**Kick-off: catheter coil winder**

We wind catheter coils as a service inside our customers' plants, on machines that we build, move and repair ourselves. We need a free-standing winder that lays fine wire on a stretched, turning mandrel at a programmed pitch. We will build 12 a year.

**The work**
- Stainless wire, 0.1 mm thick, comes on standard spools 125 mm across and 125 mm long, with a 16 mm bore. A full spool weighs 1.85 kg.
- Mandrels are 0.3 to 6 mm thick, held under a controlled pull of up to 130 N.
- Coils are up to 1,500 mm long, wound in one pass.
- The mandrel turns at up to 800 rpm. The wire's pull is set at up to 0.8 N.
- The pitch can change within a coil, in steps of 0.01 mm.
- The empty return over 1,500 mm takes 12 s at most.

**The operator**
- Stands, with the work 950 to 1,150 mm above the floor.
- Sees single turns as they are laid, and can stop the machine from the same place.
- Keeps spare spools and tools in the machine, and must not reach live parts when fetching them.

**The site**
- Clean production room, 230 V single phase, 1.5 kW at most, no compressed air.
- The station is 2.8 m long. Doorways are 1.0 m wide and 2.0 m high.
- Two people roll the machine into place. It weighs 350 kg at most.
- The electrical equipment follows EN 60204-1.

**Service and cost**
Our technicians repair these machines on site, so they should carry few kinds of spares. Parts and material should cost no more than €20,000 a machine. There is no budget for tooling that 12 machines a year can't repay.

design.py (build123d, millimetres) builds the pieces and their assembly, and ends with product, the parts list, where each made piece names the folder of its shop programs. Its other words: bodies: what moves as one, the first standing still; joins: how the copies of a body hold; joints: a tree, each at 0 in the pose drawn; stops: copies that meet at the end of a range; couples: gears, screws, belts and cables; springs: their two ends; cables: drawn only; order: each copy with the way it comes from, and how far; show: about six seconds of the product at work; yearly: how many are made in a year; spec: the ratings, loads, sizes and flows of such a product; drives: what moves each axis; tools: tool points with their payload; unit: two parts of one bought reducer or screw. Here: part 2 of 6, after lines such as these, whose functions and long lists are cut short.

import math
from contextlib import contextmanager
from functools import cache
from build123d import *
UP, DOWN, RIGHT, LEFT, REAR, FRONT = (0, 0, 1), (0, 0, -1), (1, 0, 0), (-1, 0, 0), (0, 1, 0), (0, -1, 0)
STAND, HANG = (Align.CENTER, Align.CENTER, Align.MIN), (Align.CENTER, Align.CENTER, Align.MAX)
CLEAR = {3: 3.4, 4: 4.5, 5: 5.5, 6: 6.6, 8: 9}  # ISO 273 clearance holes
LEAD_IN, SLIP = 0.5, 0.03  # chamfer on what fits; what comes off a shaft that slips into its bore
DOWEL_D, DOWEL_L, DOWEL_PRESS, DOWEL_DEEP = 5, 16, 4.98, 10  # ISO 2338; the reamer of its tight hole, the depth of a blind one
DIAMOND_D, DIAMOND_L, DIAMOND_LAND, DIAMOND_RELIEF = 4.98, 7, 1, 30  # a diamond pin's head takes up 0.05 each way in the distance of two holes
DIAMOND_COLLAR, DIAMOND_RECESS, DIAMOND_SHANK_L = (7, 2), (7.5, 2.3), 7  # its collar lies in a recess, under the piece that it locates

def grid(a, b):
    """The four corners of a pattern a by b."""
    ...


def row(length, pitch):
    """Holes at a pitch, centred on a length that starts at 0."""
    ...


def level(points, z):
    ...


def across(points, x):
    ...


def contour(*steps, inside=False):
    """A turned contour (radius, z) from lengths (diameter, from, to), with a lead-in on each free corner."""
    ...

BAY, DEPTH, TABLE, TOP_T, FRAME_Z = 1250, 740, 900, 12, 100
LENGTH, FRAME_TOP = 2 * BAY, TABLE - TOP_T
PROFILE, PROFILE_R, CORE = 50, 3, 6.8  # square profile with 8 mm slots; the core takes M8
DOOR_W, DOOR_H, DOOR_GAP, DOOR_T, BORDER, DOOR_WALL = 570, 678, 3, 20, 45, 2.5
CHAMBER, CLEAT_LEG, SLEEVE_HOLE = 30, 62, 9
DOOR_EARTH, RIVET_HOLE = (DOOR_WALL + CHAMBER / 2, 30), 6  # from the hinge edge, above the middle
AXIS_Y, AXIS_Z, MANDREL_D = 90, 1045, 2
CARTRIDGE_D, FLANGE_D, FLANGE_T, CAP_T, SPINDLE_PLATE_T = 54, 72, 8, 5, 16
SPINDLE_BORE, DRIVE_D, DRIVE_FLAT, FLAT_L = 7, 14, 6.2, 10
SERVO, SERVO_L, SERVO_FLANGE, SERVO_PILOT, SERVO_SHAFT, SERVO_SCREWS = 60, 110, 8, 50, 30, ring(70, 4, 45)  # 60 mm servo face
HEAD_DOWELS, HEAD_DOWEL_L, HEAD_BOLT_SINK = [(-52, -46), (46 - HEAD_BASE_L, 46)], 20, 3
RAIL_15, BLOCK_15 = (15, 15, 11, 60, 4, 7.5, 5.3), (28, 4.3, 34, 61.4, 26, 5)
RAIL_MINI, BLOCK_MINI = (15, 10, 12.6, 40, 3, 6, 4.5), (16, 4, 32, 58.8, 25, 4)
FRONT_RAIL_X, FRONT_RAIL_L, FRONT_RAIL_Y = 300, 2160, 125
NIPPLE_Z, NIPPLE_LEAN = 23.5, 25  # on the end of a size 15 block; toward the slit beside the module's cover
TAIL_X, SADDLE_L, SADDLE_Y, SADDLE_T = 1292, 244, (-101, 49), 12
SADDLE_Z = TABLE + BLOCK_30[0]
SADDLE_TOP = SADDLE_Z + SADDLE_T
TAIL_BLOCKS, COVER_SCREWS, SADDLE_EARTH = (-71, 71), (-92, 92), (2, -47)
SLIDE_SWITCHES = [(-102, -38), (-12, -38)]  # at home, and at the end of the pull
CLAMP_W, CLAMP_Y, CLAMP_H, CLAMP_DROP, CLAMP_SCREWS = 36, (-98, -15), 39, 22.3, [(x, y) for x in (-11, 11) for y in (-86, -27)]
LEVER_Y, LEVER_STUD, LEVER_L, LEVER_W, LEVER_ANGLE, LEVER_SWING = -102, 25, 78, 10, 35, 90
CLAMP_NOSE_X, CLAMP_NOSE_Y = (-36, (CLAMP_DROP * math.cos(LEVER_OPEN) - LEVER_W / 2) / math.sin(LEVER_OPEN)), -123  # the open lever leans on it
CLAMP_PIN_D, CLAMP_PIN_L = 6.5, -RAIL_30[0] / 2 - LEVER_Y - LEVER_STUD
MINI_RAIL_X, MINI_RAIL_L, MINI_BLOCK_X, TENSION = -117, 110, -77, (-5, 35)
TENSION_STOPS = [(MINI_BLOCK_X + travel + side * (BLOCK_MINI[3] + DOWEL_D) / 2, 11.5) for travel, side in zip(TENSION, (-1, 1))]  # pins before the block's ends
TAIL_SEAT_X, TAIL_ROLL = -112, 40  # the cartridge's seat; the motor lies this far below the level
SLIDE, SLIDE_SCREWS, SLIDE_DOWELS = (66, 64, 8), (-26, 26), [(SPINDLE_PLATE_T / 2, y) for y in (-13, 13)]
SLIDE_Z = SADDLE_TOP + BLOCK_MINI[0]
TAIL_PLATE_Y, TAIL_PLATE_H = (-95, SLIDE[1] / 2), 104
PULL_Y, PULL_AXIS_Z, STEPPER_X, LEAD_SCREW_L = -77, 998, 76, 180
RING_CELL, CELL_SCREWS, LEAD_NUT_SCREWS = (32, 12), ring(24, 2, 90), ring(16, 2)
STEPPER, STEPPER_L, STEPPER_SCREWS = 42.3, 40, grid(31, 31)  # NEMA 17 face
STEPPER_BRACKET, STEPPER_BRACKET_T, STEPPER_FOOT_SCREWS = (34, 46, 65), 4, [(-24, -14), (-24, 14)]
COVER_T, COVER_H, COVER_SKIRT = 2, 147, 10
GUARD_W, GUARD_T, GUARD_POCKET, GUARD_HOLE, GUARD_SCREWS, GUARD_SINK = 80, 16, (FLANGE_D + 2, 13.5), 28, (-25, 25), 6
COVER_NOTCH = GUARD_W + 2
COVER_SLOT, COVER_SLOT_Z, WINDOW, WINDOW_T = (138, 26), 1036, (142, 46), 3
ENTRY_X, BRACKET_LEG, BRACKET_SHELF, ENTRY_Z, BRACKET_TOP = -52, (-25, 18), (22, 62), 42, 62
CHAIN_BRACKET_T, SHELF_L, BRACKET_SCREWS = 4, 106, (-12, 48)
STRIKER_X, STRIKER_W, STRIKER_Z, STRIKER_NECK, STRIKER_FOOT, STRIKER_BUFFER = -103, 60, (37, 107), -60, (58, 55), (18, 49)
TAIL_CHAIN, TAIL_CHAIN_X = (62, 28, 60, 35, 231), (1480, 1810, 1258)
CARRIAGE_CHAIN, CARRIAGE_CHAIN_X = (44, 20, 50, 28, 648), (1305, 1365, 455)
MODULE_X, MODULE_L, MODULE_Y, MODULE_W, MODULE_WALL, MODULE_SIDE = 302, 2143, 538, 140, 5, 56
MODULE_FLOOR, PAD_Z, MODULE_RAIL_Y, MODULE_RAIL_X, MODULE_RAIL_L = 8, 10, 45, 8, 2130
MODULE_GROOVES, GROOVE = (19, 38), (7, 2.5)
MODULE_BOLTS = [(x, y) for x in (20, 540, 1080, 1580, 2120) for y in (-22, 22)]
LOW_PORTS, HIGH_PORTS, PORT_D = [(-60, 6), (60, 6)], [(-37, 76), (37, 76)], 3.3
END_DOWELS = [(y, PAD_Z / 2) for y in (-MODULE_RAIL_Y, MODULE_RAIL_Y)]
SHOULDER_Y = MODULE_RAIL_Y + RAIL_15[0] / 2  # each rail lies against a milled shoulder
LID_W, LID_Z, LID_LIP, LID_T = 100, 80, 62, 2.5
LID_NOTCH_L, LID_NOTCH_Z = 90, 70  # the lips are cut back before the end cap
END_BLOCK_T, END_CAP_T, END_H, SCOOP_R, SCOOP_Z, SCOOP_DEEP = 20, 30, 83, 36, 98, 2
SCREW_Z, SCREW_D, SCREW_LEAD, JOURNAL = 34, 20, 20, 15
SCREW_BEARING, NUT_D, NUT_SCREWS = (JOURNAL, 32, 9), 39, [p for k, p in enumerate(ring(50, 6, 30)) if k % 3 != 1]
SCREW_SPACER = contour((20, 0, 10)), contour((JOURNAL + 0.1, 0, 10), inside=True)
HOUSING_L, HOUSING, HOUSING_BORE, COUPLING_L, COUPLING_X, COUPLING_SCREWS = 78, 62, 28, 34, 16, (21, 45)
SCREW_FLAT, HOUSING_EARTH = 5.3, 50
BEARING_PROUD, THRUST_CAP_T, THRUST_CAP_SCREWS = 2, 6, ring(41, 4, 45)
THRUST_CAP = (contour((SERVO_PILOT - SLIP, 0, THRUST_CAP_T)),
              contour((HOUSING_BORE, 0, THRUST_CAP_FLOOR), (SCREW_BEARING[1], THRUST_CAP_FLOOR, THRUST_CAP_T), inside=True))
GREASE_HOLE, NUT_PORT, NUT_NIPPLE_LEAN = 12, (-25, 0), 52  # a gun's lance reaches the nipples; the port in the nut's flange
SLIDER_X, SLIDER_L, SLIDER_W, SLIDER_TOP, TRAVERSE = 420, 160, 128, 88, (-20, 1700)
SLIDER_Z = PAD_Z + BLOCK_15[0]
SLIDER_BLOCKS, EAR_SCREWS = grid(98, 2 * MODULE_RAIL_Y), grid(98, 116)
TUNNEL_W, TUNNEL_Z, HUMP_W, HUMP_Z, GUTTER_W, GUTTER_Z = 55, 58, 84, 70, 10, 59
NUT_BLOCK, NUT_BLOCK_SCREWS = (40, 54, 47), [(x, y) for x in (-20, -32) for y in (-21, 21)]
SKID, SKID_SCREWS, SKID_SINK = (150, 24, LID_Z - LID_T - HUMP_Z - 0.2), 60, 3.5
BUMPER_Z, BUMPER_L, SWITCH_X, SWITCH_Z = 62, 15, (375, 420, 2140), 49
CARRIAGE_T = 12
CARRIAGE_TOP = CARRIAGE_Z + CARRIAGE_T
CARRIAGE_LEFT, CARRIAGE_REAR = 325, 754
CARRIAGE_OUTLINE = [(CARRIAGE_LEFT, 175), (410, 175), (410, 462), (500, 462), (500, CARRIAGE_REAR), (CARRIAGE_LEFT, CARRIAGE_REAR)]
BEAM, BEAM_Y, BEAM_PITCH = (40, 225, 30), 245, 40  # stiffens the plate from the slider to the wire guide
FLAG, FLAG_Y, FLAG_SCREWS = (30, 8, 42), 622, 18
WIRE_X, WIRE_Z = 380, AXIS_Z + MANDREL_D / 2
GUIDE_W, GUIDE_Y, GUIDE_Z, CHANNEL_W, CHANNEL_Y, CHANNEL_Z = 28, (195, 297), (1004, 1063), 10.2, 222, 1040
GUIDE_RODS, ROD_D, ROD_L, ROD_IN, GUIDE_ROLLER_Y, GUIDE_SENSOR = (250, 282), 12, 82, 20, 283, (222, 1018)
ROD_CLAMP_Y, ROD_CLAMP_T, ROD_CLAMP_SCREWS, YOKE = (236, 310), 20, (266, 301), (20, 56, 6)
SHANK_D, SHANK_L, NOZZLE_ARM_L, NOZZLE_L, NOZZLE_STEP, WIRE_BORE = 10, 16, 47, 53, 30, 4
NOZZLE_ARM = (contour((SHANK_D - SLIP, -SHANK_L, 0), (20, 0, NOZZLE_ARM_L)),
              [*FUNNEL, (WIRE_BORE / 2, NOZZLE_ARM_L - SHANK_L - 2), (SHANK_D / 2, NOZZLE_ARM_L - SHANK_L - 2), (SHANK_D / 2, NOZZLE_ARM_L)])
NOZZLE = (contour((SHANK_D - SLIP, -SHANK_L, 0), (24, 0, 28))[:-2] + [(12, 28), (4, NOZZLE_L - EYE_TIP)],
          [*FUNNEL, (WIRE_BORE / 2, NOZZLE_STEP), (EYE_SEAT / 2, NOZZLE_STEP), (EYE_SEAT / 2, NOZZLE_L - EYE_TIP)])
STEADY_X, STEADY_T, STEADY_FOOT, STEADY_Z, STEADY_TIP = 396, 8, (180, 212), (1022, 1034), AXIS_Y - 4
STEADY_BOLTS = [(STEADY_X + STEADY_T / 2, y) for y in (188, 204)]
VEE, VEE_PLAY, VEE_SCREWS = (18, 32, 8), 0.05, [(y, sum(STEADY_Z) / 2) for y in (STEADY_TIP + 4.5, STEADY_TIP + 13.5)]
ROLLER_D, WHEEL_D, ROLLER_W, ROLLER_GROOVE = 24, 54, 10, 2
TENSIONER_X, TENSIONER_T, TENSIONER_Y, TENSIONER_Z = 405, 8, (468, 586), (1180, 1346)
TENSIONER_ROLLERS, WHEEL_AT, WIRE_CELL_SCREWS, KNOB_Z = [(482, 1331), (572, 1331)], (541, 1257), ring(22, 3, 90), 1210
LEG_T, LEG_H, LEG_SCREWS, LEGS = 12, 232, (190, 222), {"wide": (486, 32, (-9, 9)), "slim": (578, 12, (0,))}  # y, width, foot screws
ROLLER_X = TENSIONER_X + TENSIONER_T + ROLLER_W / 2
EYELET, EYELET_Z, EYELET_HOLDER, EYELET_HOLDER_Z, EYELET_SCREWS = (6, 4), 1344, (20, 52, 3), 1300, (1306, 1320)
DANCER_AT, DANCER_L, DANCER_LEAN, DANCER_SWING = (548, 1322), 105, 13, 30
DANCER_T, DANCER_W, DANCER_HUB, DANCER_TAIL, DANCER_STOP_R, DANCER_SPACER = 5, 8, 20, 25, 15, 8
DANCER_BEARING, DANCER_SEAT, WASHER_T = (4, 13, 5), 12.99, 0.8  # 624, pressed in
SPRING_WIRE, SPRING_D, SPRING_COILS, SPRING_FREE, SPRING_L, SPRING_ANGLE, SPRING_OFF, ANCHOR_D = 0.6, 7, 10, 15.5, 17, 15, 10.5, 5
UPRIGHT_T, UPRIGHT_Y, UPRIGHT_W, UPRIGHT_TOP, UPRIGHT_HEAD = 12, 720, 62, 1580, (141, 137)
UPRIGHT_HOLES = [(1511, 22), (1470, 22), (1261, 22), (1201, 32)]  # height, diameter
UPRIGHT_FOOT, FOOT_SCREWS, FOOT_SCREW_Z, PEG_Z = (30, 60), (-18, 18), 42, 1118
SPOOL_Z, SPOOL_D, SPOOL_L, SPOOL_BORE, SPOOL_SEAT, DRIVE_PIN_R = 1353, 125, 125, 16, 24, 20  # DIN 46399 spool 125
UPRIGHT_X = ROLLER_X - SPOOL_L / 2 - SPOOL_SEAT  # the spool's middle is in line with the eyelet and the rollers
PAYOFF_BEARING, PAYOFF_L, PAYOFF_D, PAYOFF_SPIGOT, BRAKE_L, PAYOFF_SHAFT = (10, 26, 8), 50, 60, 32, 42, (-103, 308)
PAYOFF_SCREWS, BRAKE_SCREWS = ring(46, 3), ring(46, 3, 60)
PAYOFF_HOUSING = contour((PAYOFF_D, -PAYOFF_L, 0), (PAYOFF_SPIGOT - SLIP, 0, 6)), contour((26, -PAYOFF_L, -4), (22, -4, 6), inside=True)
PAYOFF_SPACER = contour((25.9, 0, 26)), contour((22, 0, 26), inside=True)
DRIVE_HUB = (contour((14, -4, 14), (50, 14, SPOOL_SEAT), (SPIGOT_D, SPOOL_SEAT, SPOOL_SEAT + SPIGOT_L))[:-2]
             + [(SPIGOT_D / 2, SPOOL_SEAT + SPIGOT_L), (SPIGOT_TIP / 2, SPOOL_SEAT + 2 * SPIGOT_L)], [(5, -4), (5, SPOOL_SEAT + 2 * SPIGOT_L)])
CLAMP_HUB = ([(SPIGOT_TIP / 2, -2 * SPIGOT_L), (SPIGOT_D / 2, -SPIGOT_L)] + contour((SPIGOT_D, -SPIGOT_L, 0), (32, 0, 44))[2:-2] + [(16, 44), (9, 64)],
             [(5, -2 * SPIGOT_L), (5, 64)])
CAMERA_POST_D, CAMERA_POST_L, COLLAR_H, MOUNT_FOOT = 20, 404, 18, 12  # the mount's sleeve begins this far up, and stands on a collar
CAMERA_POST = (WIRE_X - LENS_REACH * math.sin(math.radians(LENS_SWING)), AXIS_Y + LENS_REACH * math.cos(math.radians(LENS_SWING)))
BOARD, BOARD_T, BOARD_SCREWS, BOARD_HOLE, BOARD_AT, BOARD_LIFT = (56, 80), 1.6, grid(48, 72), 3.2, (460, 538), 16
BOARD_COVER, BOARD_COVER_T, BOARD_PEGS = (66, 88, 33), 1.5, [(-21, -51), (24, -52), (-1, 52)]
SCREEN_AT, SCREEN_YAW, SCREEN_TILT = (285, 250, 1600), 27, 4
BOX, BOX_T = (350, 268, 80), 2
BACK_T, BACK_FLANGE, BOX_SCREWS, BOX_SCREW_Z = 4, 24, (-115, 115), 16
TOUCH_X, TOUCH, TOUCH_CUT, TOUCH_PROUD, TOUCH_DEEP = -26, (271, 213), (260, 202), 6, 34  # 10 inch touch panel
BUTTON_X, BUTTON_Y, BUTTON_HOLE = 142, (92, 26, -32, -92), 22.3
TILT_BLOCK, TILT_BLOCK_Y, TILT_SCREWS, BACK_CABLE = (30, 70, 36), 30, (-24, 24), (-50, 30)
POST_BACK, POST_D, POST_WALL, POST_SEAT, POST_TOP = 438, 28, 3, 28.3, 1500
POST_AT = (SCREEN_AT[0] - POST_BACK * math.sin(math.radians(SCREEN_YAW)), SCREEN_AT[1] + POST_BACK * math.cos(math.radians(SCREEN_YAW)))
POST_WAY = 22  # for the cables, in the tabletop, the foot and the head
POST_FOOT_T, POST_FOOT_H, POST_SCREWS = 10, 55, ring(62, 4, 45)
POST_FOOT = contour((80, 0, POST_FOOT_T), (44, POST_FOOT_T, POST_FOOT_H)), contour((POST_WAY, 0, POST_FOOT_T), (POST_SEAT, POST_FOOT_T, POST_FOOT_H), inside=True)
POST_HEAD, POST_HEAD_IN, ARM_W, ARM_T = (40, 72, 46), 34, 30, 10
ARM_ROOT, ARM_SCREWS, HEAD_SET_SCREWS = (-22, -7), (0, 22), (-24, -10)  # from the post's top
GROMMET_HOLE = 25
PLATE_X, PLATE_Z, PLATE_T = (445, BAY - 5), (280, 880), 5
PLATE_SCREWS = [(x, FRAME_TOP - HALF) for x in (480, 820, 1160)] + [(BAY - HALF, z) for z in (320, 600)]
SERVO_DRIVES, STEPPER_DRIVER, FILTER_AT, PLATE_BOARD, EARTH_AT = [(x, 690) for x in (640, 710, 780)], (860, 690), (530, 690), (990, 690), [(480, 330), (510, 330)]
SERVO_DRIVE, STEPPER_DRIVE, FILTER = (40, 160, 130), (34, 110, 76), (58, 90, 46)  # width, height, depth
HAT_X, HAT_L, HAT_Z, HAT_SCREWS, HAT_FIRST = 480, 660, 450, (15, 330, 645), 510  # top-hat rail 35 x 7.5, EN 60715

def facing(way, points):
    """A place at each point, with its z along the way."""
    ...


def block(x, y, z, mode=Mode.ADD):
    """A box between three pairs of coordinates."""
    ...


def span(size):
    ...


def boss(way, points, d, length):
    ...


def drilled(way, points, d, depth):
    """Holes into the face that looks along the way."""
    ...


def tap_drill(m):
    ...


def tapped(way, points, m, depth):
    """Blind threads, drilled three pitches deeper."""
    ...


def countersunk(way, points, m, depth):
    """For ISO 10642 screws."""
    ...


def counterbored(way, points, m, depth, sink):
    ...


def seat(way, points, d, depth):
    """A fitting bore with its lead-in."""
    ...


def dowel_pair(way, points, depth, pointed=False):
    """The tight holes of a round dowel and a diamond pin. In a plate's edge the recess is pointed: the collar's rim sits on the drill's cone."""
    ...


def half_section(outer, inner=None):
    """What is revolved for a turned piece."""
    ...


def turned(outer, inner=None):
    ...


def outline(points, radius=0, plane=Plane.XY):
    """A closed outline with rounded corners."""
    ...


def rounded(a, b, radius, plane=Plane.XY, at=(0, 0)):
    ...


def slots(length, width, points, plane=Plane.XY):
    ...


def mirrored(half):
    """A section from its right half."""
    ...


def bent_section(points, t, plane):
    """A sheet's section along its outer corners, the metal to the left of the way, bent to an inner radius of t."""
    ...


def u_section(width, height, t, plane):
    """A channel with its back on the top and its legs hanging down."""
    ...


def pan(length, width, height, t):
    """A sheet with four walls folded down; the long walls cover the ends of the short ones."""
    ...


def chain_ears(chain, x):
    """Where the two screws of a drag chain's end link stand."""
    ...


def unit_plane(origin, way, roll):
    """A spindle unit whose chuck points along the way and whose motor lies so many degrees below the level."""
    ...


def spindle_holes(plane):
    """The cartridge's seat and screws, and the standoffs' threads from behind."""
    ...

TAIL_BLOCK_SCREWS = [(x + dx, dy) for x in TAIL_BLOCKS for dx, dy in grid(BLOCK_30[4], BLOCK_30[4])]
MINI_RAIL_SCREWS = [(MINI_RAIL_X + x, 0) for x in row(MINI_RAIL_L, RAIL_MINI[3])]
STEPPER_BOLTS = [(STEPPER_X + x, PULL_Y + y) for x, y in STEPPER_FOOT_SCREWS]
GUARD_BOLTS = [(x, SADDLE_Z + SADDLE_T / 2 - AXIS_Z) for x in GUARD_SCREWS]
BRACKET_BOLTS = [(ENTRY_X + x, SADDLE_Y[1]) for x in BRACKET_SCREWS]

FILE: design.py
@cache
def make_saddle():
    with BuildPart() as saddle:
        extrude(rounded(SADDLE_L, SADDLE_Y[1] - SADDLE_Y[0], 3, at=(0, sum(SADDLE_Y) / 2)), SADDLE_T)
        countersunk(UP, level(TAIL_BLOCK_SCREWS, SADDLE_T), 8, SADDLE_T)
        countersunk(UP, level(CLAMP_SCREWS, SADDLE_T), 5, SADDLE_T)
        drilled(UP, level(MINI_RAIL_SCREWS + SLIDE_SWITCHES, SADDLE_T), 3, SADDLE_T)
        drilled(UP, level(TENSION_STOPS, SADDLE_T), DOWEL_PRESS, SADDLE_T)
        drilled(UP, level(STEPPER_BOLTS, SADDLE_T), 5, SADDLE_T)
        drilled(UP, level([SADDLE_EARTH], SADDLE_T), 4, SADDLE_T)
        for way, y in zip((FRONT, REAR), SADDLE_Y):
            tapped(way, [(x, y, SADDLE_T / 2) for x in COVER_SCREWS], 4, 12)
        tapped(REAR, level(BRACKET_BOLTS, SADDLE_T / 2), 5, 14)
        tapped(LEFT, [(-SADDLE_L / 2, AXIS_Y - FRONT_RAIL_Y + y, SADDLE_T / 2) for y in GUARD_SCREWS], 4, 12)
    return saddle.part


@cache
def make_clamp_block():
    (left, nose), (front, rear) = CLAMP_NOSE_X, CLAMP_Y
    with BuildPart() as clamp:
        with BuildSketch() as plan:
            Polygon((CLAMP_W / 2, rear), (-CLAMP_W / 2, rear), (left, CLAMP_NOSE_Y), (nose, CLAMP_NOSE_Y), (nose, front), (CLAMP_W / 2, front), align=None)
            corners = plan.vertices().sort_by_distance((nose, front, 0))
            fillet(corners[1:], 3)
            fillet(plan.vertices().sort_by_distance((nose, front, 0))[0], 6.5)
        extrude(amount=-CLAMP_H)
        tapped(UP, level(CLAMP_SCREWS, 0), 5, 10)
        drilled(FRONT, [(0, front, -CLAMP_DROP)], tap_drill(8), rear - front)
        drilled(FRONT, [(0, front, -CLAMP_DROP)], 8, LEVER_STUD)
    return clamp.part


@cache
def make_clamp_pin():
    with BuildPart() as pin:
        Cylinder(CLAMP_PIN_D / 2, CLAMP_PIN_L, align=STAND)
    return pin.part


MINI_BLOCK_SCREWS = [(MINI_BLOCK_X - TAIL_SEAT_X + x, y) for x, y in grid(BLOCK_MINI[4], BLOCK_MINI[4])]


@cache
def make_tension_slide():
    length, width, t = SLIDE
    with BuildPart() as slide:
        extrude(rounded(length, width, 2, at=(length / 2, 0)), t)
        counterbored(UP, level(MINI_BLOCK_SCREWS, t), 3, t, 3.5)
        countersunk(DOWN, [(SPINDLE_PLATE_T / 2, y, 0) for y in SLIDE_SCREWS], 5, t)
        drilled(UP, level(SLIDE_DOWELS, t), DOWEL_D, t)
    return slide.part


TAIL_PLATE_Z = SLIDE_Z + SLIDE[2]


@cache
def make_tail_spindle_plate():
    pull = Plane((0, PULL_Y, PULL_AXIS_Z - TAIL_PLATE_Z), x_dir=REAR, z_dir=RIGHT)
    with BuildPart() as plate:
        extrude(rounded(TAIL_PLATE_Y[1] - TAIL_PLATE_Y[0], TAIL_PLATE_H, 2, Plane.YZ, (sum(TAIL_PLATE_Y) / 2, TAIL_PLATE_H / 2)), SPINDLE_PLATE_T)
        spindle_holes(unit_plane((0, AXIS_Y - FRONT_RAIL_Y, AXIS_Z - TAIL_PLATE_Z), LEFT, TAIL_ROLL))
        drilled(LEFT, [pull.origin], 11, SPINDLE_PLATE_T)  # the lead screw passes
        countersunk(LEFT, [pull.from_local_coords(p) for p in level(CELL_SCREWS, 0)], 3, SPINDLE_PLATE_T)
        tapped(DOWN, [(SPINDLE_PLATE_T / 2, y, 0) for y in SLIDE_SCREWS], 5, 14)
        dowel_pair(DOWN, level(SLIDE_DOWELS, 0), DOWEL_DEEP, pointed=True)
    return plate.part


@cache
def make_stepper_bracket():
    foot, width, height = STEPPER_BRACKET
    t, axis = STEPPER_BRACKET_T, PULL_AXIS_Z - SADDLE_TOP
    with BuildPart() as bracket:
        extrude(bent_section([(-foot, 0), (0, 0), (0, height)], t, Plane.XZ), width / 2, both=True)
        drilled(RIGHT, [(0, 0, axis)], 22.3, t)
        drilled(RIGHT, [(0, y, axis + z) for y, z in STEPPER_SCREWS], CLEAR[3], t)
        drilled(DOWN, level(STEPPER_FOOT_SCREWS, 0), CLEAR[5], t)
    return bracket.part


COVER = (SADDLE_L + 2 * COVER_T + 1, SADDLE_Y[1] - SADDLE_Y[0] + 2 * COVER_T)
COVER_AT = (TAIL_X, FRONT_RAIL_Y + sum(SADDLE_Y) / 2, SADDLE_TOP - COVER_SKIRT + COVER_H)
CHAIN_BRACKET_AT = (TAIL_X + ENTRY_X, FRONT_RAIL_Y + SADDLE_Y[1], TABLE + 2 * TAIL_CHAIN[2])


@cache
def make_tail_cover():
    length, width = COVER
    spindle = (AXIS_Y - COVER_AT[1], AXIS_Z - COVER_AT[2])
    with BuildPart() as cover:
        add(pan(length, width, COVER_H, COVER_T))
        with BuildSketch(Plane.YZ.offset(-length / 2)):  # drops over the nose guard
            with Locations(spindle):
                Circle(COVER_NOTCH / 2)
                Rectangle(COVER_NOTCH, COVER_H, align=(Align.CENTER, Align.MAX))
        extrude(amount=COVER_T, mode=Mode.SUBTRACT)
        extrude(rounded(*COVER_SLOT, 3, Plane.YZ.offset(length / 2), (0, COVER_SLOT_Z - COVER_AT[2])), -COVER_T, mode=Mode.SUBTRACT)
        for right, top in ((BRACKET_LEG[1], BRACKET_TOP), (BRACKET_SHELF[1], 0)):  # lifts off the chain bracket and its cables
            block((ENTRY_X + BRACKET_LEG[0] - 1, ENTRY_X + right + 1), (width / 2 - COVER_T, width / 2), (-COVER_H, CHAIN_BRACKET_AT[2] + top + 1 - COVER_AT[2]), Mode.SUBTRACT)
        for way in (FRONT, REAR):
            drilled(way, [(x, way[1] * width / 2, SADDLE_Z + SADDLE_T / 2 - COVER_AT[2]) for x in COVER_SCREWS], CLEAR[4], COVER_T)
    return cover.part


@cache
def make_slot_window():
    """Shuts the cover's slot to fingers, and lets a long mandrel through."""
    with BuildPart() as window:
        extrude(rounded(*WINDOW, 3), -WINDOW_T)
        drilled(UP, [(AXIS_Y - COVER_AT[1], AXIS_Z - COVER_SLOT_Z, 0)], SPINDLE_BORE, WINDOW_T)
    return window.part


@cache
def make_nose_guard():
    """Shuts the cover's notch round the sliding spindle, from whose axis it is measured, so that no finger gets in."""
    with BuildPart() as guard:
        boss(UP, [(0, 0, 0)], GUARD_W, GUARD_T)
        block(span(GUARD_W), (SADDLE_Z - AXIS_Z, 0), (0, GUARD_T))
        drilled(DOWN, [(0, 0, 0)], *GUARD_POCKET)
        drilled(UP, [(0, 0, GUARD_T)], GUARD_HOLE, GUARD_T)
        counterbored(UP, level(GUARD_BOLTS, GUARD_T), 4, GUARD_T, GUARD_SINK)
    return guard.part


@cache
def make_chain_bracket():
    """Carries the drag chain's end and the cable entry."""
    (x0, y0, z0), t = CHAIN_BRACKET_AT, CHAIN_BRACKET_T
    foot = SADDLE_Z - z0
    with BuildPart() as bracket:
        block(BRACKET_LEG, (0, t), (foot, BRACKET_TOP))
        block((0, BRACKET_SHELF[0]), (0, t), (foot, -2 * t))
        extrude(bent_section([(SHELF_L, 0), (0, 0), (0, foot)], t, Plane.YZ.offset(BRACKET_SHELF[0])), BRACKET_SHELF[1] - BRACKET_SHELF[0], dir=RIGHT)
        drilled(UP, [(x - x0, y - y0, 0) for x, y in chain_ears(TAIL_CHAIN, TAIL_CHAIN_X[2])], 4, t)
        drilled(FRONT, [(x, 0, foot + SADDLE_T / 2) for x in BRACKET_SCREWS], CLEAR[5], t)
        drilled(FRONT, [(0, 0, ENTRY_Z)], GROMMET_HOLE, t)
    return bracket.part


@cache
def make_striker():
    """The approach sensor looks at its bright face, and its buffer meets the carriage plate before the steady or the nozzle can reach the chuck."""
    (low, top), (right, high), t = STRIKER_Z, STRIKER_FOOT, CHAIN_BRACKET_T
    foot = [(STRIKER_NECK, low), (BRACKET_LEG[0], 0), (right, 0), (right, high), (BRACKET_LEG[0], high), (STRIKER_NECK, top)]
    with BuildPart() as striker:
        extrude(bent_section([(STRIKER_X, STRIKER_W), (STRIKER_X, 0), (STRIKER_NECK, 0)], t, Plane.XY.offset(low)), top - low, dir=UP)
        extrude(outline(foot, plane=Plane.XZ), t, dir=REAR)
        drilled(FRONT, [(x, 0, SADDLE_T / 2) for x in BRACKET_SCREWS], CLEAR[5], t)
        drilled(LEFT, [(STRIKER_X, *STRIKER_BUFFER)], 4, t)
    return striker.part


# ======== Linear module

def module_section(stock=0):
    """The base as extruded: ribbed walls, a pad and a shoulder for each rail (with stock to machine), two screw ports."""
    side, inner, (width, deep) = MODULE_W / 2, MODULE_W / 2 - MODULE_WALL, GROOVE
    ribs = [p for z in MODULE_GROOVES for p in ((side, z - width / 2), (side - deep, z - width / 2 + 1), (side - deep, z + width / 2 - 1), (side, z + width / 2))]
    pad, shoulder = MODULE_RAIL_Y - 9, SHOULDER_Y - stock
    half = [(side, 0), *ribs, (side, MODULE_SIDE - 3), (side - 3, MODULE_SIDE), (inner, MODULE_SIDE), (inner, 12), (shoulder, 12),
            (shoulder, PAD_Z + stock), (pad, PAD_Z + stock), (pad, MODULE_FLOOR)]
    with BuildSketch() as section:
        Polygon(*mirrored(half), align=None)
        with Locations(*LOW_PORTS):
            Circle(PORT_D / 2, mode=Mode.SUBTRACT)
    return section.sketch


MODULE_RAIL_SCREWS = [(MODULE_RAIL_X + x, y) for y in (-MODULE_RAIL_Y, MODULE_RAIL_Y) for x in row(MODULE_RAIL_L, RAIL_15[3])]
SWITCH_SCREWS = [(x - MODULE_X - 6, MODULE_W / 2, SWITCH_Z) for x in SWITCH_X]
PORT_TAP = 14


@cache
def make_module_base():
    with BuildPart() as base:
        extrude(Plane.YZ * module_section(), MODULE_L, dir=RIGHT)
        drilled(UP, level(MODULE_RAIL_SCREWS, PAD_Z), 4, PAD_Z)
        countersunk(UP, level(MODULE_BOLTS, MODULE_FLOOR), 6, MODULE_FLOOR)
        drilled(REAR, SWITCH_SCREWS, 3, MODULE_WALL)
        for way, x in ((LEFT, 0), (RIGHT, MODULE_L)):
            drilled(way, across(LOW_PORTS, x), 4, PORT_TAP)
            drilled(way, across(END_DOWELS, x), DOWEL_D, DOWEL_DEEP)
    return base.part


@cache
def module_cover_section():
    side, (port, height) = LID_W / 2, HIGH_PORTS[1]
    half = [(side - 8, LID_Z), (side, LID_Z - 8), (side, LID_LIP), (side - LID_T, LID_LIP), (side - LID_T, LID_Z - 9), (port + 7, height - 4),
            (port - 4, height - 4), (port - 5, LID_Z - LID_T)]
    with BuildSketch() as section:
        Polygon(*mirrored(half)[::-1], align=None)
        fillet([v for v in section.vertices() if v.Y > LID_Z - 1], 6)
        with Locations(*HIGH_PORTS):
            Circle(PORT_D / 2, mode=Mode.SUBTRACT)
    return section.sketch


@cache
def make_module_cover():
    with BuildPart() as cover:
        extrude(Plane.YZ * module_cover_section(), MODULE_L, dir=RIGHT)
        block((MODULE_L - LID_NOTCH_L, MODULE_L), span(LID_W), (LID_LIP, LID_NOTCH_Z), Mode.SUBTRACT)
        for way, x in ((LEFT, 0), (RIGHT, MODULE_L)):
            drilled(way, across(HIGH_PORTS, x), 4, PORT_TAP)
    return cover.part


def end_block(way, t):
    """The shouldered block that closes the module at the end that the way points to."""
    side, out = MODULE_W / 2, way[0] * t
    with BuildPart() as end:
        with BuildSketch(Plane.YZ) as face:
            Polygon(*mirrored([(side, 0), (side, MODULE_SIDE), (side - 13, MODULE_SIDE + 9), (LID_W / 2 - 3, END_H)]), align=None)
            fillet([v for v in face.vertices() if v.Y > 0], 9)
        extrude(amount=t, dir=way)
        counterbored(way, across(LOW_PORTS + HIGH_PORTS, out), 4, t, 5)
        tapped((-way[0], 0, 0), [(0, 0, BUMPER_Z)], 4, 10)
        dowel_pair((-way[0], 0, 0), across(END_DOWELS, 0), END_BLOCK_T)
    return end.part


SERVO_PORTS, THRUST_CAP_PORTS = [[(y, SCREW_Z + z) for y, z in pattern] for pattern in (SERVO_SCREWS, THRUST_CAP_SCREWS)]


@cache
def make_bearing_block():
    with BuildPart() as end:
        add(end_block(LEFT, END_BLOCK_T))
        drilled(LEFT, [(-END_BLOCK_T, 0, SCREW_Z)], HOUSING_BORE, END_BLOCK_T)
        seat(LEFT, [(-END_BLOCK_T, 0, SCREW_Z)], SCREW_BEARING[1], 2 * SCREW_BEARING[2] - BEARING_PROUD)
        drilled(LEFT, across(SERVO_PORTS, -END_BLOCK_T), 5, END_BLOCK_T)
        tapped(LEFT, across(THRUST_CAP_PORTS, -END_BLOCK_T), 3, 11)
        drilled(LEFT, [(-END_BLOCK_T, y, PAD_Z + NIPPLE_Z) for y in span(2 * MODULE_RAIL_Y)], GREASE_HOLE, END_BLOCK_T)
    return end.part


@cache
def make_thrust_cap():
    """Clamps the outer rings of the screw's fixed bearings, and centres the motor housing."""
    with BuildPart() as cap:
        revolve(half_section(*THRUST_CAP), Axis.Z)
        countersunk(DOWN, level(THRUST_CAP_SCREWS, 0), 3, THRUST_CAP_T)
    return cap.part


@cache
def make_end_cap():
    with BuildPart() as end:
        add(end_block(RIGHT, END_CAP_T))
        seat(LEFT, [(0, 0, SCREW_Z)], SCREW_BEARING[1], 18)  # the floating bearing
        drilled(RIGHT, [(END_CAP_T, 0, SCOOP_Z)], 2 * SCOOP_R, SCOOP_DEEP)
    return end.part


@cache
def make_motor_housing():
    with BuildPart() as housing:
        extrude(rounded(HOUSING, HOUSING, 4, Plane.YZ), HOUSING_L)
        for way, x in ((LEFT, 0), (RIGHT, HOUSING_L)):  # one bore centres the motor and sits on the thrust cap
            seat(way, [(x, 0, 0)], SERVO_PILOT, HOUSING_L)
        drilled(LEFT, across(SERVO_SCREWS, 0), CLEAR[6], HOUSING_L)
        drilled(UP, [(x, 0, HOUSING / 2) for x in COUPLING_SCREWS], 11, HOUSING / 2)  # a key reaches the coupling
        drilled(FRONT, [(HOUSING_EARTH, -HOUSING / 2, 0)], 4, HOUSING / 2)
    return housing.part


@cache
def make_screw_spacer():
    return turned(*SCREW_SPACER)


BLOCK_SCREWS = [(x + dx, y + dy) for x, y in SLIDER_BLOCKS for dx, dy in grid(BLOCK_15[4], BLOCK_15[4])]
SLIDER_NUT_SCREWS = [(SLIDER_L / 2 + x, y) for x, y in NUT_BLOCK_SCREWS]


@cache
def make_slider():
    with BuildPart() as slider:
        block(span(SLIDER_L), span(SLIDER_W), (SLIDER_Z, SLIDER_TOP))
        block(span(SLIDER_L), span(TUNNEL_W), (SLIDER_Z, TUNNEL_Z), Mode.SUBTRACT)
        block(span(SLIDER_L), span(HUMP_W), (HUMP_Z, SLIDER_TOP), Mode.SUBTRACT)
        for side in (-1, 1):  # the cover's lips run in the gutters
            block(span(SLIDER_L), (side * HUMP_W / 2, side * (HUMP_W / 2 + GUTTER_W)), (GUTTER_Z, SLIDER_TOP), Mode.SUBTRACT)
        counterbored(UP, level(BLOCK_SCREWS, SLIDER_TOP), 4, SLIDER_TOP - SLIDER_Z, SLIDER_TOP - GUTTER_Z)
        countersunk(UP, level(SLIDER_NUT_SCREWS, HUMP_Z), 4, HUMP_Z - TUNNEL_Z)
        tapped(UP, level(EAR_SCREWS, SLIDER_TOP), 6, 15)
        drilled(UP, [(x, 0, HUMP_Z) for x in span(SKID_SCREWS)], 4, HUMP_Z - TUNNEL_Z)
    return slider.part


@cache
def make_cover_skid():
    """The long cover would sag onto the slider; it rides on this."""
    length, width, t = SKID
    with BuildPart() as skid:
        extrude(rounded(length, width, 8), t)
        counterbored(UP, [(x, 0, t) for x in span(SKID_SCREWS)], 4, t, SKID_SINK)
    return skid.part


@cache
def make_nut_block():
    length, width, height = NUT_BLOCK
    with BuildPart() as nut_block:
        block((-length, 0), span(width), (TUNNEL_Z - height, TUNNEL_Z))
        seat(RIGHT, [(0, 0, SCREW_Z)], NUT_D, length)
        tapped(RIGHT, [(0, y, SCREW_Z + z) for y, z in NUT_SCREWS], 5, 12)
        tapped(UP, level(NUT_BLOCK_SCREWS, TUNNEL_Z), 4, 10)
    return nut_block.part


# ======== Carriage

CARRIAGE_BOLTS = [(SLIDER_X + x, MODULE_Y + y) for x, y in EAR_SCREWS]
FLAG_BOLTS = [(SLIDER_X + x, FLAG_Y) for x in span(FLAG_SCREWS)]
CLAMP_BOLTS = [(WIRE_X, y) for y in ROD_CLAMP_SCREWS]
LEG_BOLTS = [(TENSIONER_X - LEG_T / 2, y + dy) for y, _, screws in LEGS.values() for dy in screws]
FOOT_BOLTS = [(UPRIGHT_X + UPRIGHT_T + UPRIGHT_FOOT[0] / 2, UPRIGHT_Y + y) for y in FOOT_SCREWS]
BOARD_BOLTS = [(BOARD_AT[0] + x, BOARD_AT[1] + y) for x, y in BOARD_SCREWS]
TIE_PEGS = [(BOARD_AT[0] + x, BOARD_AT[1] + y) for x, y in BOARD_PEGS]
BEAM_BOLTS = [(CARRIAGE_LEFT + BEAM[0] / 2, BEAM_Y + y) for y in row(BEAM[1], BEAM_PITCH)]
CARRIAGE_PEG = (370, CARRIAGE_REAR)


@cache
def make_carriage_plate():
    def own(points, z):
        return [(x - SLIDER_X, y - MODULE_Y, z) for x, y in points]

    t = CARRIAGE_T
    with BuildPart() as plate:
        extrude(outline([p[:2] for p in own(CARRIAGE_OUTLINE, 0)], 10), t, dir=UP)
        for m, points in ((6, CARRIAGE_BOLTS + BEAM_BOLTS), (5, CLAMP_BOLTS), (4, FLAG_BOLTS)):
            countersunk(UP, own(points, t), m, t)
        for d, points in ((CLEAR[8], [CAMERA_POST]), (CLEAR[6], FOOT_BOLTS), (ROD_D + 1, [(WIRE_X, y) for y in GUIDE_RODS]),
                          (4, chain_ears(CARRIAGE_CHAIN, CARRIAGE_CHAIN_X[2])), (3, BOARD_BOLTS), (5, TIE_PEGS)):
            drilled(UP, own(points, t), d, t)
        countersunk(DOWN, own(LEG_BOLTS, 0), 5, t)
        countersunk(DOWN, own(STEADY_BOLTS, 0), 4, t)
        tapped(REAR, own([CARRIAGE_PEG], t / 2), 5, 10)
    return plate.part


@cache
def make_carriage_beam():
    width, length, height = BEAM
    with BuildPart() as beam:
        block(span(width), (0, length), span(height))
        tapped(UP, [(0, y, height / 2) for y in row(length, BEAM_PITCH)], 6, 15)
    return beam.part


@cache
def make_steady_arm():
    """x to the rear and y up, as on the machine."""
    (front, rear), (low, top) = STEADY_FOOT, STEADY_Z
    with BuildPart() as arm:
        with BuildSketch() as side:
            Polygon((front, CARRIAGE_TOP), (rear, CARRIAGE_TOP), (rear, top), (STEADY_TIP, top), (STEADY_TIP, low), (front, low), align=None)
            fillet([v for v in side.vertices() if v.Y > CARRIAGE_TOP], 3)
        extrude(amount=STEADY_T)
        tapped(FRONT, [(y, CARRIAGE_TOP, STEADY_T / 2) for _, y in STEADY_BOLTS], 4, 10)
        drilled(UP, level(VEE_SCREWS, STEADY_T), 3, STEADY_T)
    return arm.part


@cache
def make_mandrel_guide():
    """A vee that is open to the front; each size of mandrel has its own."""
    width, height, t = VEE
    apex = AXIS_Y + (MANDREL_D / 2 + VEE_PLAY) * math.sqrt(2)
    with BuildPart() as guide:
        extrude(rounded(width, height, 1.5, at=(STEADY_TIP + width / 2, STEADY_Z[0] + height / 2)), t)
        extrude(outline([(apex, AXIS_Z), (apex - 6, AXIS_Z + 6), (apex - 6, AXIS_Z - 6)]), t, dir=UP, mode=Mode.SUBTRACT)
        drilled(UP, level(VEE_SCREWS, t), CLEAR[3], t)
    return guide.part


@cache
def make_switch_flag():
    with BuildPart() as flag:
        block(span(FLAG[0]), span(FLAG[1]), (-FLAG[2], 0))
        tapped(UP, [(x, 0, 0) for x in span(FLAG_SCREWS)], 4, 10)
    return flag.part


GUIDE_ROLLER_Z = WIRE_Z + ROLLER_D / 2 - ROLLER_GROOVE


@cache
def make_guide_block():
    """From the wire's line at the block's front face."""
    (y0, y1), (low, top) = GUIDE_Y, [z - WIRE_Z for z in GUIDE_Z]
    roller, reach = (GUIDE_W / 2, GUIDE_ROLLER_Y - y0, GUIDE_ROLLER_Z - WIRE_Z), y1 - CHANNEL_Y + CHANNEL_W
    with BuildPart() as guide:
        block(span(GUIDE_W), (0, y1 - y0), (low, top))
        with BuildSketch(Plane.XY.offset(top)):  # the wire's channel
            with Locations((0, CHANNEL_Y - y0 + reach / 2)):
                SlotOverall(reach, CHANNEL_W, rotation=90)
        extrude(amount=CHANNEL_Z - GUIDE_Z[1], mode=Mode.SUBTRACT)
        drilled(FRONT, [(0, 0, 0)], WIRE_BORE + 0.5, CHANNEL_Y - y0 + 2)
        drilled(FRONT, [(0, 0, 0)], SHANK_D, SHANK_L + 2)
        drilled(UP, [(0, SHANK_L / 2, top)], 5, top)
        drilled(DOWN, [(0, y - y0, low) for y in GUIDE_RODS], ROD_D, ROD_IN)
        countersunk(UP, [(0, y - y0, CHANNEL_Z - WIRE_Z) for y in GUIDE_RODS], 4, CHANNEL_Z - GUIDE_Z[0])
        drilled(RIGHT, [roller], 4, GUIDE_W)
        drilled(RIGHT, [roller], CLEAR[4], GUIDE_W / 2)
        drilled(RIGHT, [(GUIDE_W / 2, GUIDE_SENSOR[0] - y0, GUIDE_SENSOR[1] - WIRE_Z)], 8, GUIDE_W)  # M8 x 1 for the sensor
    return guide.part


@cache
def make_guide_rod():
    with BuildPart() as rod:
        Cylinder((ROD_D - SLIP) / 2, ROD_L, align=STAND)
        tapped(UP, [(0, 0, ROD_L)], 4, 11)
        tapped(DOWN, [(0, 0, 0)], 4, 11)
    return rod.part


@cache
def make_rod_clamp():
    y0, y1 = ROD_CLAMP_Y
    with BuildPart() as clamp:
        extrude(rounded(GUIDE_W, y1 - y0, 3, at=(0, (y1 - y0) / 2)), -ROD_CLAMP_T)
        seat(UP, [(0, y - y0, 0) for y in GUIDE_RODS], ROD_D, ROD_CLAMP_T)
        tapped(UP, [(0, y - y0, 0) for y in ROD_CLAMP_SCREWS], 5, 10)
        drilled(RIGHT, [(GUIDE_W / 2, GUIDE_RODS[1] - y0, -ROD_CLAMP_T / 2)], 6, GUIDE_W / 2)
    return clamp.part


@cache
def make_rod_yoke():
    with BuildPart() as yoke:
        extrude(rounded(*YOKE[:2], 6), YOKE[2])
        countersunk(DOWN, [(0, y, 0) for y in span(GUIDE_RODS[1] - GUIDE_RODS[0])], 4, YOKE[2])
    return yoke.part


@cache
def make_nozzle_arm():
    with BuildPart() as arm:
        revolve(half_section(*NOZZLE_ARM), Axis.Z)
        drilled(RIGHT, [(10, 0, NOZZLE_ARM_L - SHANK_L / 2)], 4, 10)
    return arm.part

@cache
def make_nozzle():
    return turned(*NOZZLE)


def on_dancer(u, v, swing=0):
    """The machine's y and z of a point that lies v along the dancer and u to its rear."""
    return tuple(Vector(*DANCER_AT) + Vector(u, v).rotate(Axis.Z, DANCER_LEAN + swing))[:2]


LEG_PLATE_SCREWS = [(y, CARRIAGE_TOP + z) for y, _, _ in LEGS.values() for z in LEG_SCREWS]
DANCER_STOPS = [on_dancer(side * (DANCER_W + DOWEL_D) / 2, -DANCER_STOP_R, swing) for side, swing in ((-1, 0), (1, DANCER_SWING))]
SPRING_SPAN = Vector(SPRING_L + ANCHOR_D, 0).rotate(Axis.Z, SPRING_ANGLE)
SPRING_ANCHORS = on_dancer(-SPRING_SPAN.X, -DANCER_TAIL - SPRING_SPAN.Y), on_dancer(0, -DANCER_TAIL)  # on the plate, on the tail


@cache
def make_tensioner_plate():
    def own(points):
        return [(y - WHEEL_AT[0], z - WHEEL_AT[1], t) for y, z in points]

    (y0, y1), (z0, z1), t = TENSIONER_Y, TENSIONER_Z, TENSIONER_T
    with BuildPart() as plate:
        extrude(rounded(y1 - y0, z1 - z0, 4, at=own([((y0 + y1) / 2, (z0 + z1) / 2)])[0][:2]), t)
        drilled(UP, [(0, 0, t)], 9, t)  # stops the load cell's journal under overload
        countersunk(UP, level(WIRE_CELL_SCREWS, t), 3, t)
        countersunk(UP, own(LEG_PLATE_SCREWS), 4, t)
        drilled(UP, own([*TENSIONER_ROLLERS, DANCER_AT]), 4, t)
        drilled(UP, own(DANCER_STOPS), DOWEL_PRESS, t)
        drilled(UP, own(SPRING_ANCHORS[:1]), 3, t)
        tapped(RIGHT, [(y1 - WHEEL_AT[0], KNOB_Z - WHEEL_AT[1], t / 2)], 4, 8)
        tapped(RIGHT, [(y1 - WHEEL_AT[0], z - WHEEL_AT[1], t / 2) for z in EYELET_SCREWS], 3, 7)
    return plate.part


@cache
def make_eyelet_holder():
    """From the eyelet."""
    width, height, t = EYELET_HOLDER
    with BuildPart() as holder:
        extrude(rounded(width, height, 3, at=(ROLLER_X - TENSIONER_X - width / 2, EYELET_HOLDER_Z - EYELET_Z + height / 2)), t)
        drilled(UP, [(0, 0, t)], EYELET[0], t)
        drilled(UP, [((TENSIONER_T + ROLLER_W) / 2, z - EYELET_Z, t) for z in EYELET_SCREWS], CLEAR[3], t)
    return holder.part


@cache
def make_dancer_arm():
    half = DANCER_W / 2
    with BuildPart() as arm:
        with BuildSketch():
            Polygon(*mirrored([(half, -DANCER_TAIL), (half, 0), (half / 2, DANCER_L)]), align=None)
            Circle(DANCER_HUB / 2)
            with Locations((0, -DANCER_TAIL)):
                Circle(half)
            with Locations((0, DANCER_L)):
                Circle(DANCER_HUB / 4)
        extrude(amount=DANCER_T)
        for y, d in ((-DANCER_TAIL, 3), (0, DANCER_SEAT), (DANCER_L, 4)):
            drilled(UP, [(0, y, DANCER_T)], d, DANCER_T)
    return arm.part


@cache
def make_dancer_spring():
    """Its hooks lie in the grooves of two anchors."""
    with BuildPart() as spring:
        Cylinder(SPRING_D / 2, SPRING_L, align=STAND)
        Hole(SPRING_D / 2 - SPRING_WIRE)
    return spring.part


def leg(kind):
    _, width, screws = LEGS[kind]
    with BuildPart() as bar:
        Box(LEG_T, width, LEG_H, align=STAND)
        drilled(RIGHT, [(LEG_T / 2, 0, z) for z in LEG_SCREWS], 4, LEG_T)
        tapped(DOWN, [(0, y, 0) for y in screws], 5, 15)
    return bar.part


@cache
def make_wide_leg():
    return leg("wide")


@cache
def make_slim_leg():
    return leg("slim")


@cache
def make_upright():
    """x to the rear and y up from the spool's axis."""
    side, t, (wide, high) = UPRIGHT_W / 2, UPRIGHT_T, UPRIGHT_HEAD
    foot, top = CARRIAGE_TOP - SPOOL_Z, UPRIGHT_TOP - SPOOL_Z
    with BuildPart() as plate:
        with BuildSketch() as face:
            Polygon((-side, foot), (side, foot), (side, top), (side - wide, top), (side - wide, top - high), (-side, top - high), align=None)
            fillet([v for v in face.vertices() if v.Y > foot], 6)
        extrude(amount=t)
        for z, d in UPRIGHT_HOLES:
            drilled(UP, [(0, z - SPOOL_Z, t)], d, t)
        seat(DOWN, [(0, 0, 0)], PAYOFF_SPIGOT, t)
        countersunk(UP, level(PAYOFF_SCREWS, t), 4, t)
        countersunk(DOWN, [(x, foot + FOOT_SCREW_Z, 0) for x in FOOT_SCREWS], 6, t)
        tapped(RIGHT, [(side, PEG_Z - SPOOL_Z, t / 2)], 5, 10)
    return plate.part


@cache
def make_upright_foot():
    t, height = UPRIGHT_FOOT
    with BuildPart() as foot:
        block((-t, 0), span(UPRIGHT_W), (0, height))
        tapped(RIGHT, [(0, y, FOOT_SCREW_Z) for y in FOOT_SCREWS], 6, 15)
        tapped(DOWN, [(-t / 2, y, 0) for y in FOOT_SCREWS], 6, 15)
    return foot.part


@cache
def make_payoff_housing():
    with BuildPart() as housing:
        revolve(half_section(*PAYOFF_HOUSING), Axis.Z)
        tapped(UP, level(PAYOFF_SCREWS, 0), 4, 10)
        tapped(DOWN, level(BRAKE_SCREWS, -PAYOFF_L), 4, 10)
    return housing.part


@cache
def make_payoff_spacer():
    return turned(*PAYOFF_SPACER)


@cache
def make_payoff_shaft():
    with BuildPart() as shaft:
        Cylinder(PAYOFF_BEARING[0] / 2, PAYOFF_SHAFT[1] - PAYOFF_SHAFT[0], align=STAND)
        chamfer(shaft.edges().filter_by(GeomType.CIRCLE), LEAD_IN)
    return shaft.part


HUB_SCREW_Z = 19


@cache
def make_drive_hub():
    with BuildPart() as hub:
        revolve(half_section(*DRIVE_HUB), Axis.Z)
        drilled(RIGHT, [(25, 0, HUB_SCREW_Z)], 5, 25)
        drilled(UP, [(-DRIVE_PIN_R, 0, SPOOL_SEAT)], 6, SPOOL_SEAT)
    return hub.part


@cache
def make_clamp_hub():
    with BuildPart() as hub:
        revolve(half_section(*CLAMP_HUB), Axis.Z)
        drilled(RIGHT, [(16, 0, HUB_SCREW_Z)], 5, 16)
    return hub.part


@cache
def make_camera_post():
    with BuildPart() as post:
        Cylinder(CAMERA_POST_D / 2, CAMERA_POST_L, align=STAND)
        tapped(DOWN, [(0, 0, 0)], 8, 20)
    return post.part


@cache
def make_tension_board():
    with BuildPart() as board:
        Box(*BOARD, BOARD_T, align=STAND)
        drilled(UP, level(BOARD_SCREWS, BOARD_T), BOARD_HOLE, BOARD_T)
    return board.part


@cache
def make_board_cover():
    width, length, height = BOARD_COVER
    with BuildPart() as cover:
        extrude(u_section(width, height, BOARD_COVER_T, Plane.XZ), length / 2, both=True)
        drilled(UP, level(BOARD_SCREWS, 0), CLEAR[3], BOARD_COVER_T)
    return cover.part


# ======== Operator's panel

@cache
def make_screen_box():
    width, height, depth = BOX
    with BuildPart() as box:
        add(pan(width, height, depth, BOX_T))
        extrude(rounded(*TOUCH_CUT, 1, at=(TOUCH_X, 0)), -BOX_T, mode=Mode.SUBTRACT)
        drilled(UP, [(BUTTON_X, y, 0) for y in BUTTON_Y], BUTTON_HOLE, BOX_T)
        drilled(RIGHT, [(width / 2, y, BOX_SCREW_Z - depth) for y in BOX_SCREWS], CLEAR[4], width)
    return box.part


@cache
def make_screen_back():
    width, height = BOX[0] - 2 * BOX_T, BOX[1] - 2 * BOX_T - 1
    with BuildPart() as back:
        extrude(u_section(width, BACK_FLANGE, BACK_T, Plane.XZ), height / 2, both=True)
        drilled(RIGHT, [(width / 2, y, -BOX_SCREW_Z) for y in BOX_SCREWS], 4, width)
        drilled(UP, [(0, TILT_BLOCK_Y + y, 0) for y in TILT_SCREWS], CLEAR[6], BACK_T)
        drilled(UP, [(*BACK_CABLE, 0)], GROMMET_HOLE, BACK_T)
    return back.part


TILT_PIVOT = 20


@cache
def make_tilt_block():
    width, height, depth = TILT_BLOCK
    with BuildPart() as tilt:
        block((POST_HEAD[0] / 2 - width, POST_HEAD[0] / 2), span(height), (0, depth))
        tapped(DOWN, [(0, y, 0) for y in TILT_SCREWS], 6, 14)
        drilled(RIGHT, [(POST_HEAD[0] / 2, 0, TILT_PIVOT)], 8, width)
    return tilt.part


SCREEN = Pos(*SCREEN_AT) * Rot(Z=SCREEN_YAW) * Rot(X=90 + SCREEN_TILT)
SCREEN_BACK = SCREEN * Pos(0, 0, -BOX[2]) * Rot(Y=180)
TILT_AT = SCREEN_BACK * Pos(0, TILT_BLOCK_Y, 0)
POST_HEAD_AT = Pos(*POST_AT, POST_TOP) * Rot(Z=SCREEN_YAW)
ARM_ENDS = [(POST_HEAD_AT * Pos(-POST_HEAD[0] / 2, *ARM_ROOT)).position, (TILT_AT * Pos(POST_HEAD[0] / 2, 0, TILT_PIVOT)).position]
ARM_L = (ARM_ENDS[1] - ARM_ENDS[0]).length
ARM_RISE = math.asin((ARM_ENDS[1].Z - ARM_ENDS[0].Z) / ARM_L)
ARM_BOLTS = [(ARM_ROOT[0] - s * math.cos(ARM_RISE), ARM_ROOT[1] + s * math.sin(ARM_RISE)) for s in ARM_SCREWS]


@cache
def make_screen_arm():
    with BuildPart() as arm:
        extrude(slots(ARM_L + ARM_W, ARM_W, [(ARM_L / 2, 0)]), ARM_T)
        drilled(UP, [(x, 0, ARM_T) for x in (*ARM_SCREWS, ARM_L)], CLEAR[8], ARM_T)
    return arm.part


@cache
def make_post_head():
    width, length, height = POST_HEAD
    top = height - POST_HEAD_IN
    with BuildPart() as head:
        extrude(rounded(width, length, 6, Plane.XY.offset(top), (0, (width - length) / 2)), -height)
        seat(DOWN, [(0, 0, -POST_HEAD_IN)], POST_SEAT, POST_HEAD_IN)
        drilled(UP, [(0, 0, top)], POST_WAY, top)
        tapped(LEFT, across(ARM_BOLTS, -width / 2), 8, 18)
        drilled(RIGHT, [(width / 2, 0, z) for z in HEAD_SET_SCREWS], 6, width / 2)
    return head.part


SCREEN_POST_L = POST_TOP - TABLE - POST_FOOT_T
FOOT_SET_SCREWS = (22, 44)


@cache
def make_screen_post():
    with BuildPart() as post:
        Cylinder(POST_D / 2, SCREEN_POST_L, align=STAND)
        Hole(POST_D / 2 - POST_WALL)
    return post.part


@cache
def make_post_foot():
    with BuildPart() as foot:
        revolve(half_section(*POST_FOOT), Axis.Z)
        drilled(UP, level(POST_SCREWS, POST_FOOT_T), CLEAR[6], POST_FOOT_T)
        drilled(REAR, [(0, 22, z) for z in FOOT_SET_SCREWS], 6, 22)
    return foot.part


# ======== Electrical plate

def ears(at, size):
    """The two screws of a unit that hangs on the plate."""
    return [(at[0], at[1] + z) for z in span(size[1] + 14)]


HAT_BOLTS = [(HAT_X + x, HAT_Z) for x in HAT_SCREWS]
PLATE_BOARD_BOLTS = [(PLATE_BOARD[0] + x, PLATE_BOARD[1] + z) for x, z in BOARD_SCREWS]
PLATE_UNITS = [*(("Servo drive", at, SERVO_DRIVE) for at in SERVO_DRIVES), ("Stepper driver", STEPPER_DRIVER, STEPPER_DRIVE), ("Mains filter", FILTER_AT, FILTER)]


@cache
def make_electrical_plate():
    def own(points):
        return [(x - x0, z - z0, 0) for x, z in points]

    (x0, x1), (z0, z1) = PLATE_X, PLATE_Z
    notch = BAY - PROFILE - 4, FRAME_TOP - PROFILE - 4
    corners = [(x0, z0), (x1, z0), (x1, notch[1]), notch, (notch[0], z1), (x0, z1)]
    with BuildPart() as plate:
        extrude(outline([p[:2] for p in own(corners)], 3), PLATE_T, dir=DOWN)
        drilled(UP, own(PLATE_SCREWS), CLEAR[6], PLATE_T)
        drilled(UP, own(HAT_BOLTS + EARTH_AT + [p for _, at, size in PLATE_UNITS for p in ears(at, size)]), 4, PLATE_T)
        drilled(UP, own(PLATE_BOARD_BOLTS), 3, PLATE_T)
    return plate.part


# ======== Standard parts and bought units

HEX_KEY = {3: 2.5, 4: 3, 5: 4, 6: 5, 8: 6}
CAP_HEAD = {3: 5.5, 4: 7, 5: 8.5, 6: 10, 8: 13}
BUTTON_HEAD = {3: 5.7, 4: 7.6, 5: 9.5, 6: 10.5, 8: 14}


def hexagon(flats, z):
    with BuildSketch(Plane.XY.offset(z)) as shape:
        RegularPolygon(flats / 2, 6, major_radius=False)
    return shape.sketch


def screw(m, length, head, key):
    """A shank under z = 0 with a head, given as its half section, and a hexagon socket."""
    with BuildPart() as bolt:
        revolve(half_section([(m / 2 - 0.1 * m, -length), (m / 2, 0.1 * m - length), *head]), Axis.Z)
        extrude(hexagon(key, head[-1][1]), -0.4 * m, mode=Mode.SUBTRACT)
    return bolt.part


@cache
def make_cap_screw(m, length):  # ISO 4762
    r = CAP_HEAD[m] / 2
    return screw(m, length, [(m / 2, 0), (r, 0), (r, 0.9 * m), (0.9 * r, m)], HEX_KEY[m])


@cache
def make_button_screw(m, length):  # ISO 7380
    r = BUTTON_HEAD[m] / 2
    return screw(m, length, [(m / 2, 0), (r, 0), (r, 0.1 * m), (0.8 * r, 0.36 * m), (0.45 * r, 0.55 * m)], 0.62 * m)


@cache
def make_countersunk_screw(m, length):  # ISO 10642
    return screw(m, length, [(m / 2, -0.62 * m), (1.12 * m, 0)], 0.62 * m)


@cache
def make_set_screw(m, length):  # ISO 4026
    return screw(m, length, [(m / 2, 0)], m / 2)


def nut(m, flats, height):
    with BuildPart() as body:
        extrude(hexagon(flats, 0), height)
        Hole(m / 2)
    return body.part


@cache
def make_lock_nut_m4():  # ISO 10511
    with BuildPart() as body:
        extrude(hexagon(7, 0), 3.2)
        boss(UP, [(0, 0, 0)], 6.6, 5)
        Hole(2)
    return body.part


@cache
def make_rivet_nut():
    """Before its neck is folded."""
    return turned([(2.6, -10), (RIVET_HOLE / 2, -9.6), (RIVET_HOLE / 2, 0), (4.5, 0), (4.5, 1)], [(2, -10), (2, -5.5), (2.35, -5.5), (2.35, 1)])


@cache
def make_sleeve_nut():
    """Reaches through the hollow stile to its front wall."""
    with BuildPart() as sleeve:
        boss(DOWN, [(0, 0, 0)], SLEEVE_HOLE - 0.1, DOOR_T - DOOR_WALL)
        boss(UP, [(0, 0, 0)], 15, 3)
        drilled(DOWN, [(0, 0, DOOR_WALL - DOOR_T)], 6, 14)
        extrude(hexagon(4, 3), -3, mode=Mode.SUBTRACT)
    return sleeve.part


LUG_T, LUG_WIRE = 0.8, (18, 0, 2.2)


def earth_lug(m, d):
    """Its teeth bite through paint and anodising."""
    with BuildPart() as lug:
        extrude(slots(18, 8, [(5, 0)]), LUG_T)
        boss(UP, [(0, 0, 0)], d, LUG_T)
        boss(LEFT, [LUG_WIRE], 4.4, 9)
        drilled(UP, [(0, 0, LUG_T)], m + 0.3, LUG_T)
    return lug.part


@cache
def make_earth_lug():
    return earth_lug(4, 8)


@cache
def make_frame_earth_lug():
    return earth_lug(6, 12)


@cache
def make_head_dowel():
    return turned(contour((DOWEL_D, 0, HEAD_DOWEL_L)))


@cache
def make_dowel():
    return turned(contour((DOWEL_D, 0, DOWEL_L)))


@cache
def make_diamond_pin():
    """A shank under z = 0, a collar, and a head that is relieved on four sides and bears only along y."""
    collar_d, collar_t = DIAMOND_COLLAR
    land = math.sqrt(DIAMOND_D**2 - DIAMOND_LAND**2) / 2
    waist = DIAMOND_LAND / 2 + land * math.tan(math.radians(DIAMOND_RELIEF))
    tip = waist / math.tan(math.radians(DIAMOND_RELIEF))
    with BuildPart() as pin:
        revolve(half_section(contour((DOWEL_D, -DIAMOND_SHANK_L, 0), (DIAMOND_D, 0, collar_t + DIAMOND_L))), Axis.Z)
        with BuildSketch(Plane.XY.offset(collar_t)) as relief:
            Circle(DOWEL_D)
            Polygon((waist, 0), (0, tip), (-waist, 0), (0, -tip), align=None, mode=Mode.SUBTRACT)
        extrude(relief.sketch, DIAMOND_L, mode=Mode.SUBTRACT)
        boss(UP, [(0, 0, 0)], collar_d, collar_t)
    return pin.part


@cache
def make_washer():  # ISO 7089
    return turned([(4.5, 0), (4.5, WASHER_T)], [(2.15, 0), (2.15, WASHER_T)])


@cache
def make_roller_spacer():
    return turned([(3.5, 0), (3.5, DANCER_SPACER)], [(2.1, 0), (2.1, DANCER_SPACER)])


def spring_anchor(groove, stud):
    r = ANCHOR_D / 2
    return turned([(1.5, -stud), (1.5, 0), (r, 0), (r, groove - 1), (r - 1, groove - 1), (r - 1, groove + 1), (r, groove + 1), (r, groove + 3.5)])


@cache
def make_long_spring_anchor():
    return spring_anchor(SPRING_OFF, 6)


@cache
def make_short_spring_anchor():
    return spring_anchor(SPRING_OFF - WASHER_T - DANCER_T, 4)


NIPPLE_BODY = {4: (6, 8, 5), 6: (9, 12.5, 5.5)}  # by thread: across the flats, height, stud


def grease_nipple(m, angled):
    """An angled one points along x."""
    (flats, height, stud), r = NIPPLE_BODY[m], 0.54 * m
    head = [(0.7 * r, 0), (0.7 * r, 2.5), (r, 4), (r, 5), (0.6 * r, 7)]
    height = height if angled else 3
    with BuildPart() as nipple:
        extrude(hexagon(flats, 0), height)
        boss(DOWN, [(0, 0, 0)], m, stud)
        with Locations(*(facing(RIGHT, [(flats / 2 - 1, 0, height - r - 0.3)]) if angled else [(0, 0, height)])):
            add(turned(head))
    return nipple.part


@cache
def make_straight_nipple():
    return grease_nipple(4, False)


@cache
def make_angled_nipple():
    return grease_nipple(4, True)


@cache
def make_nut_nipple():
    return grease_nipple(6, True)
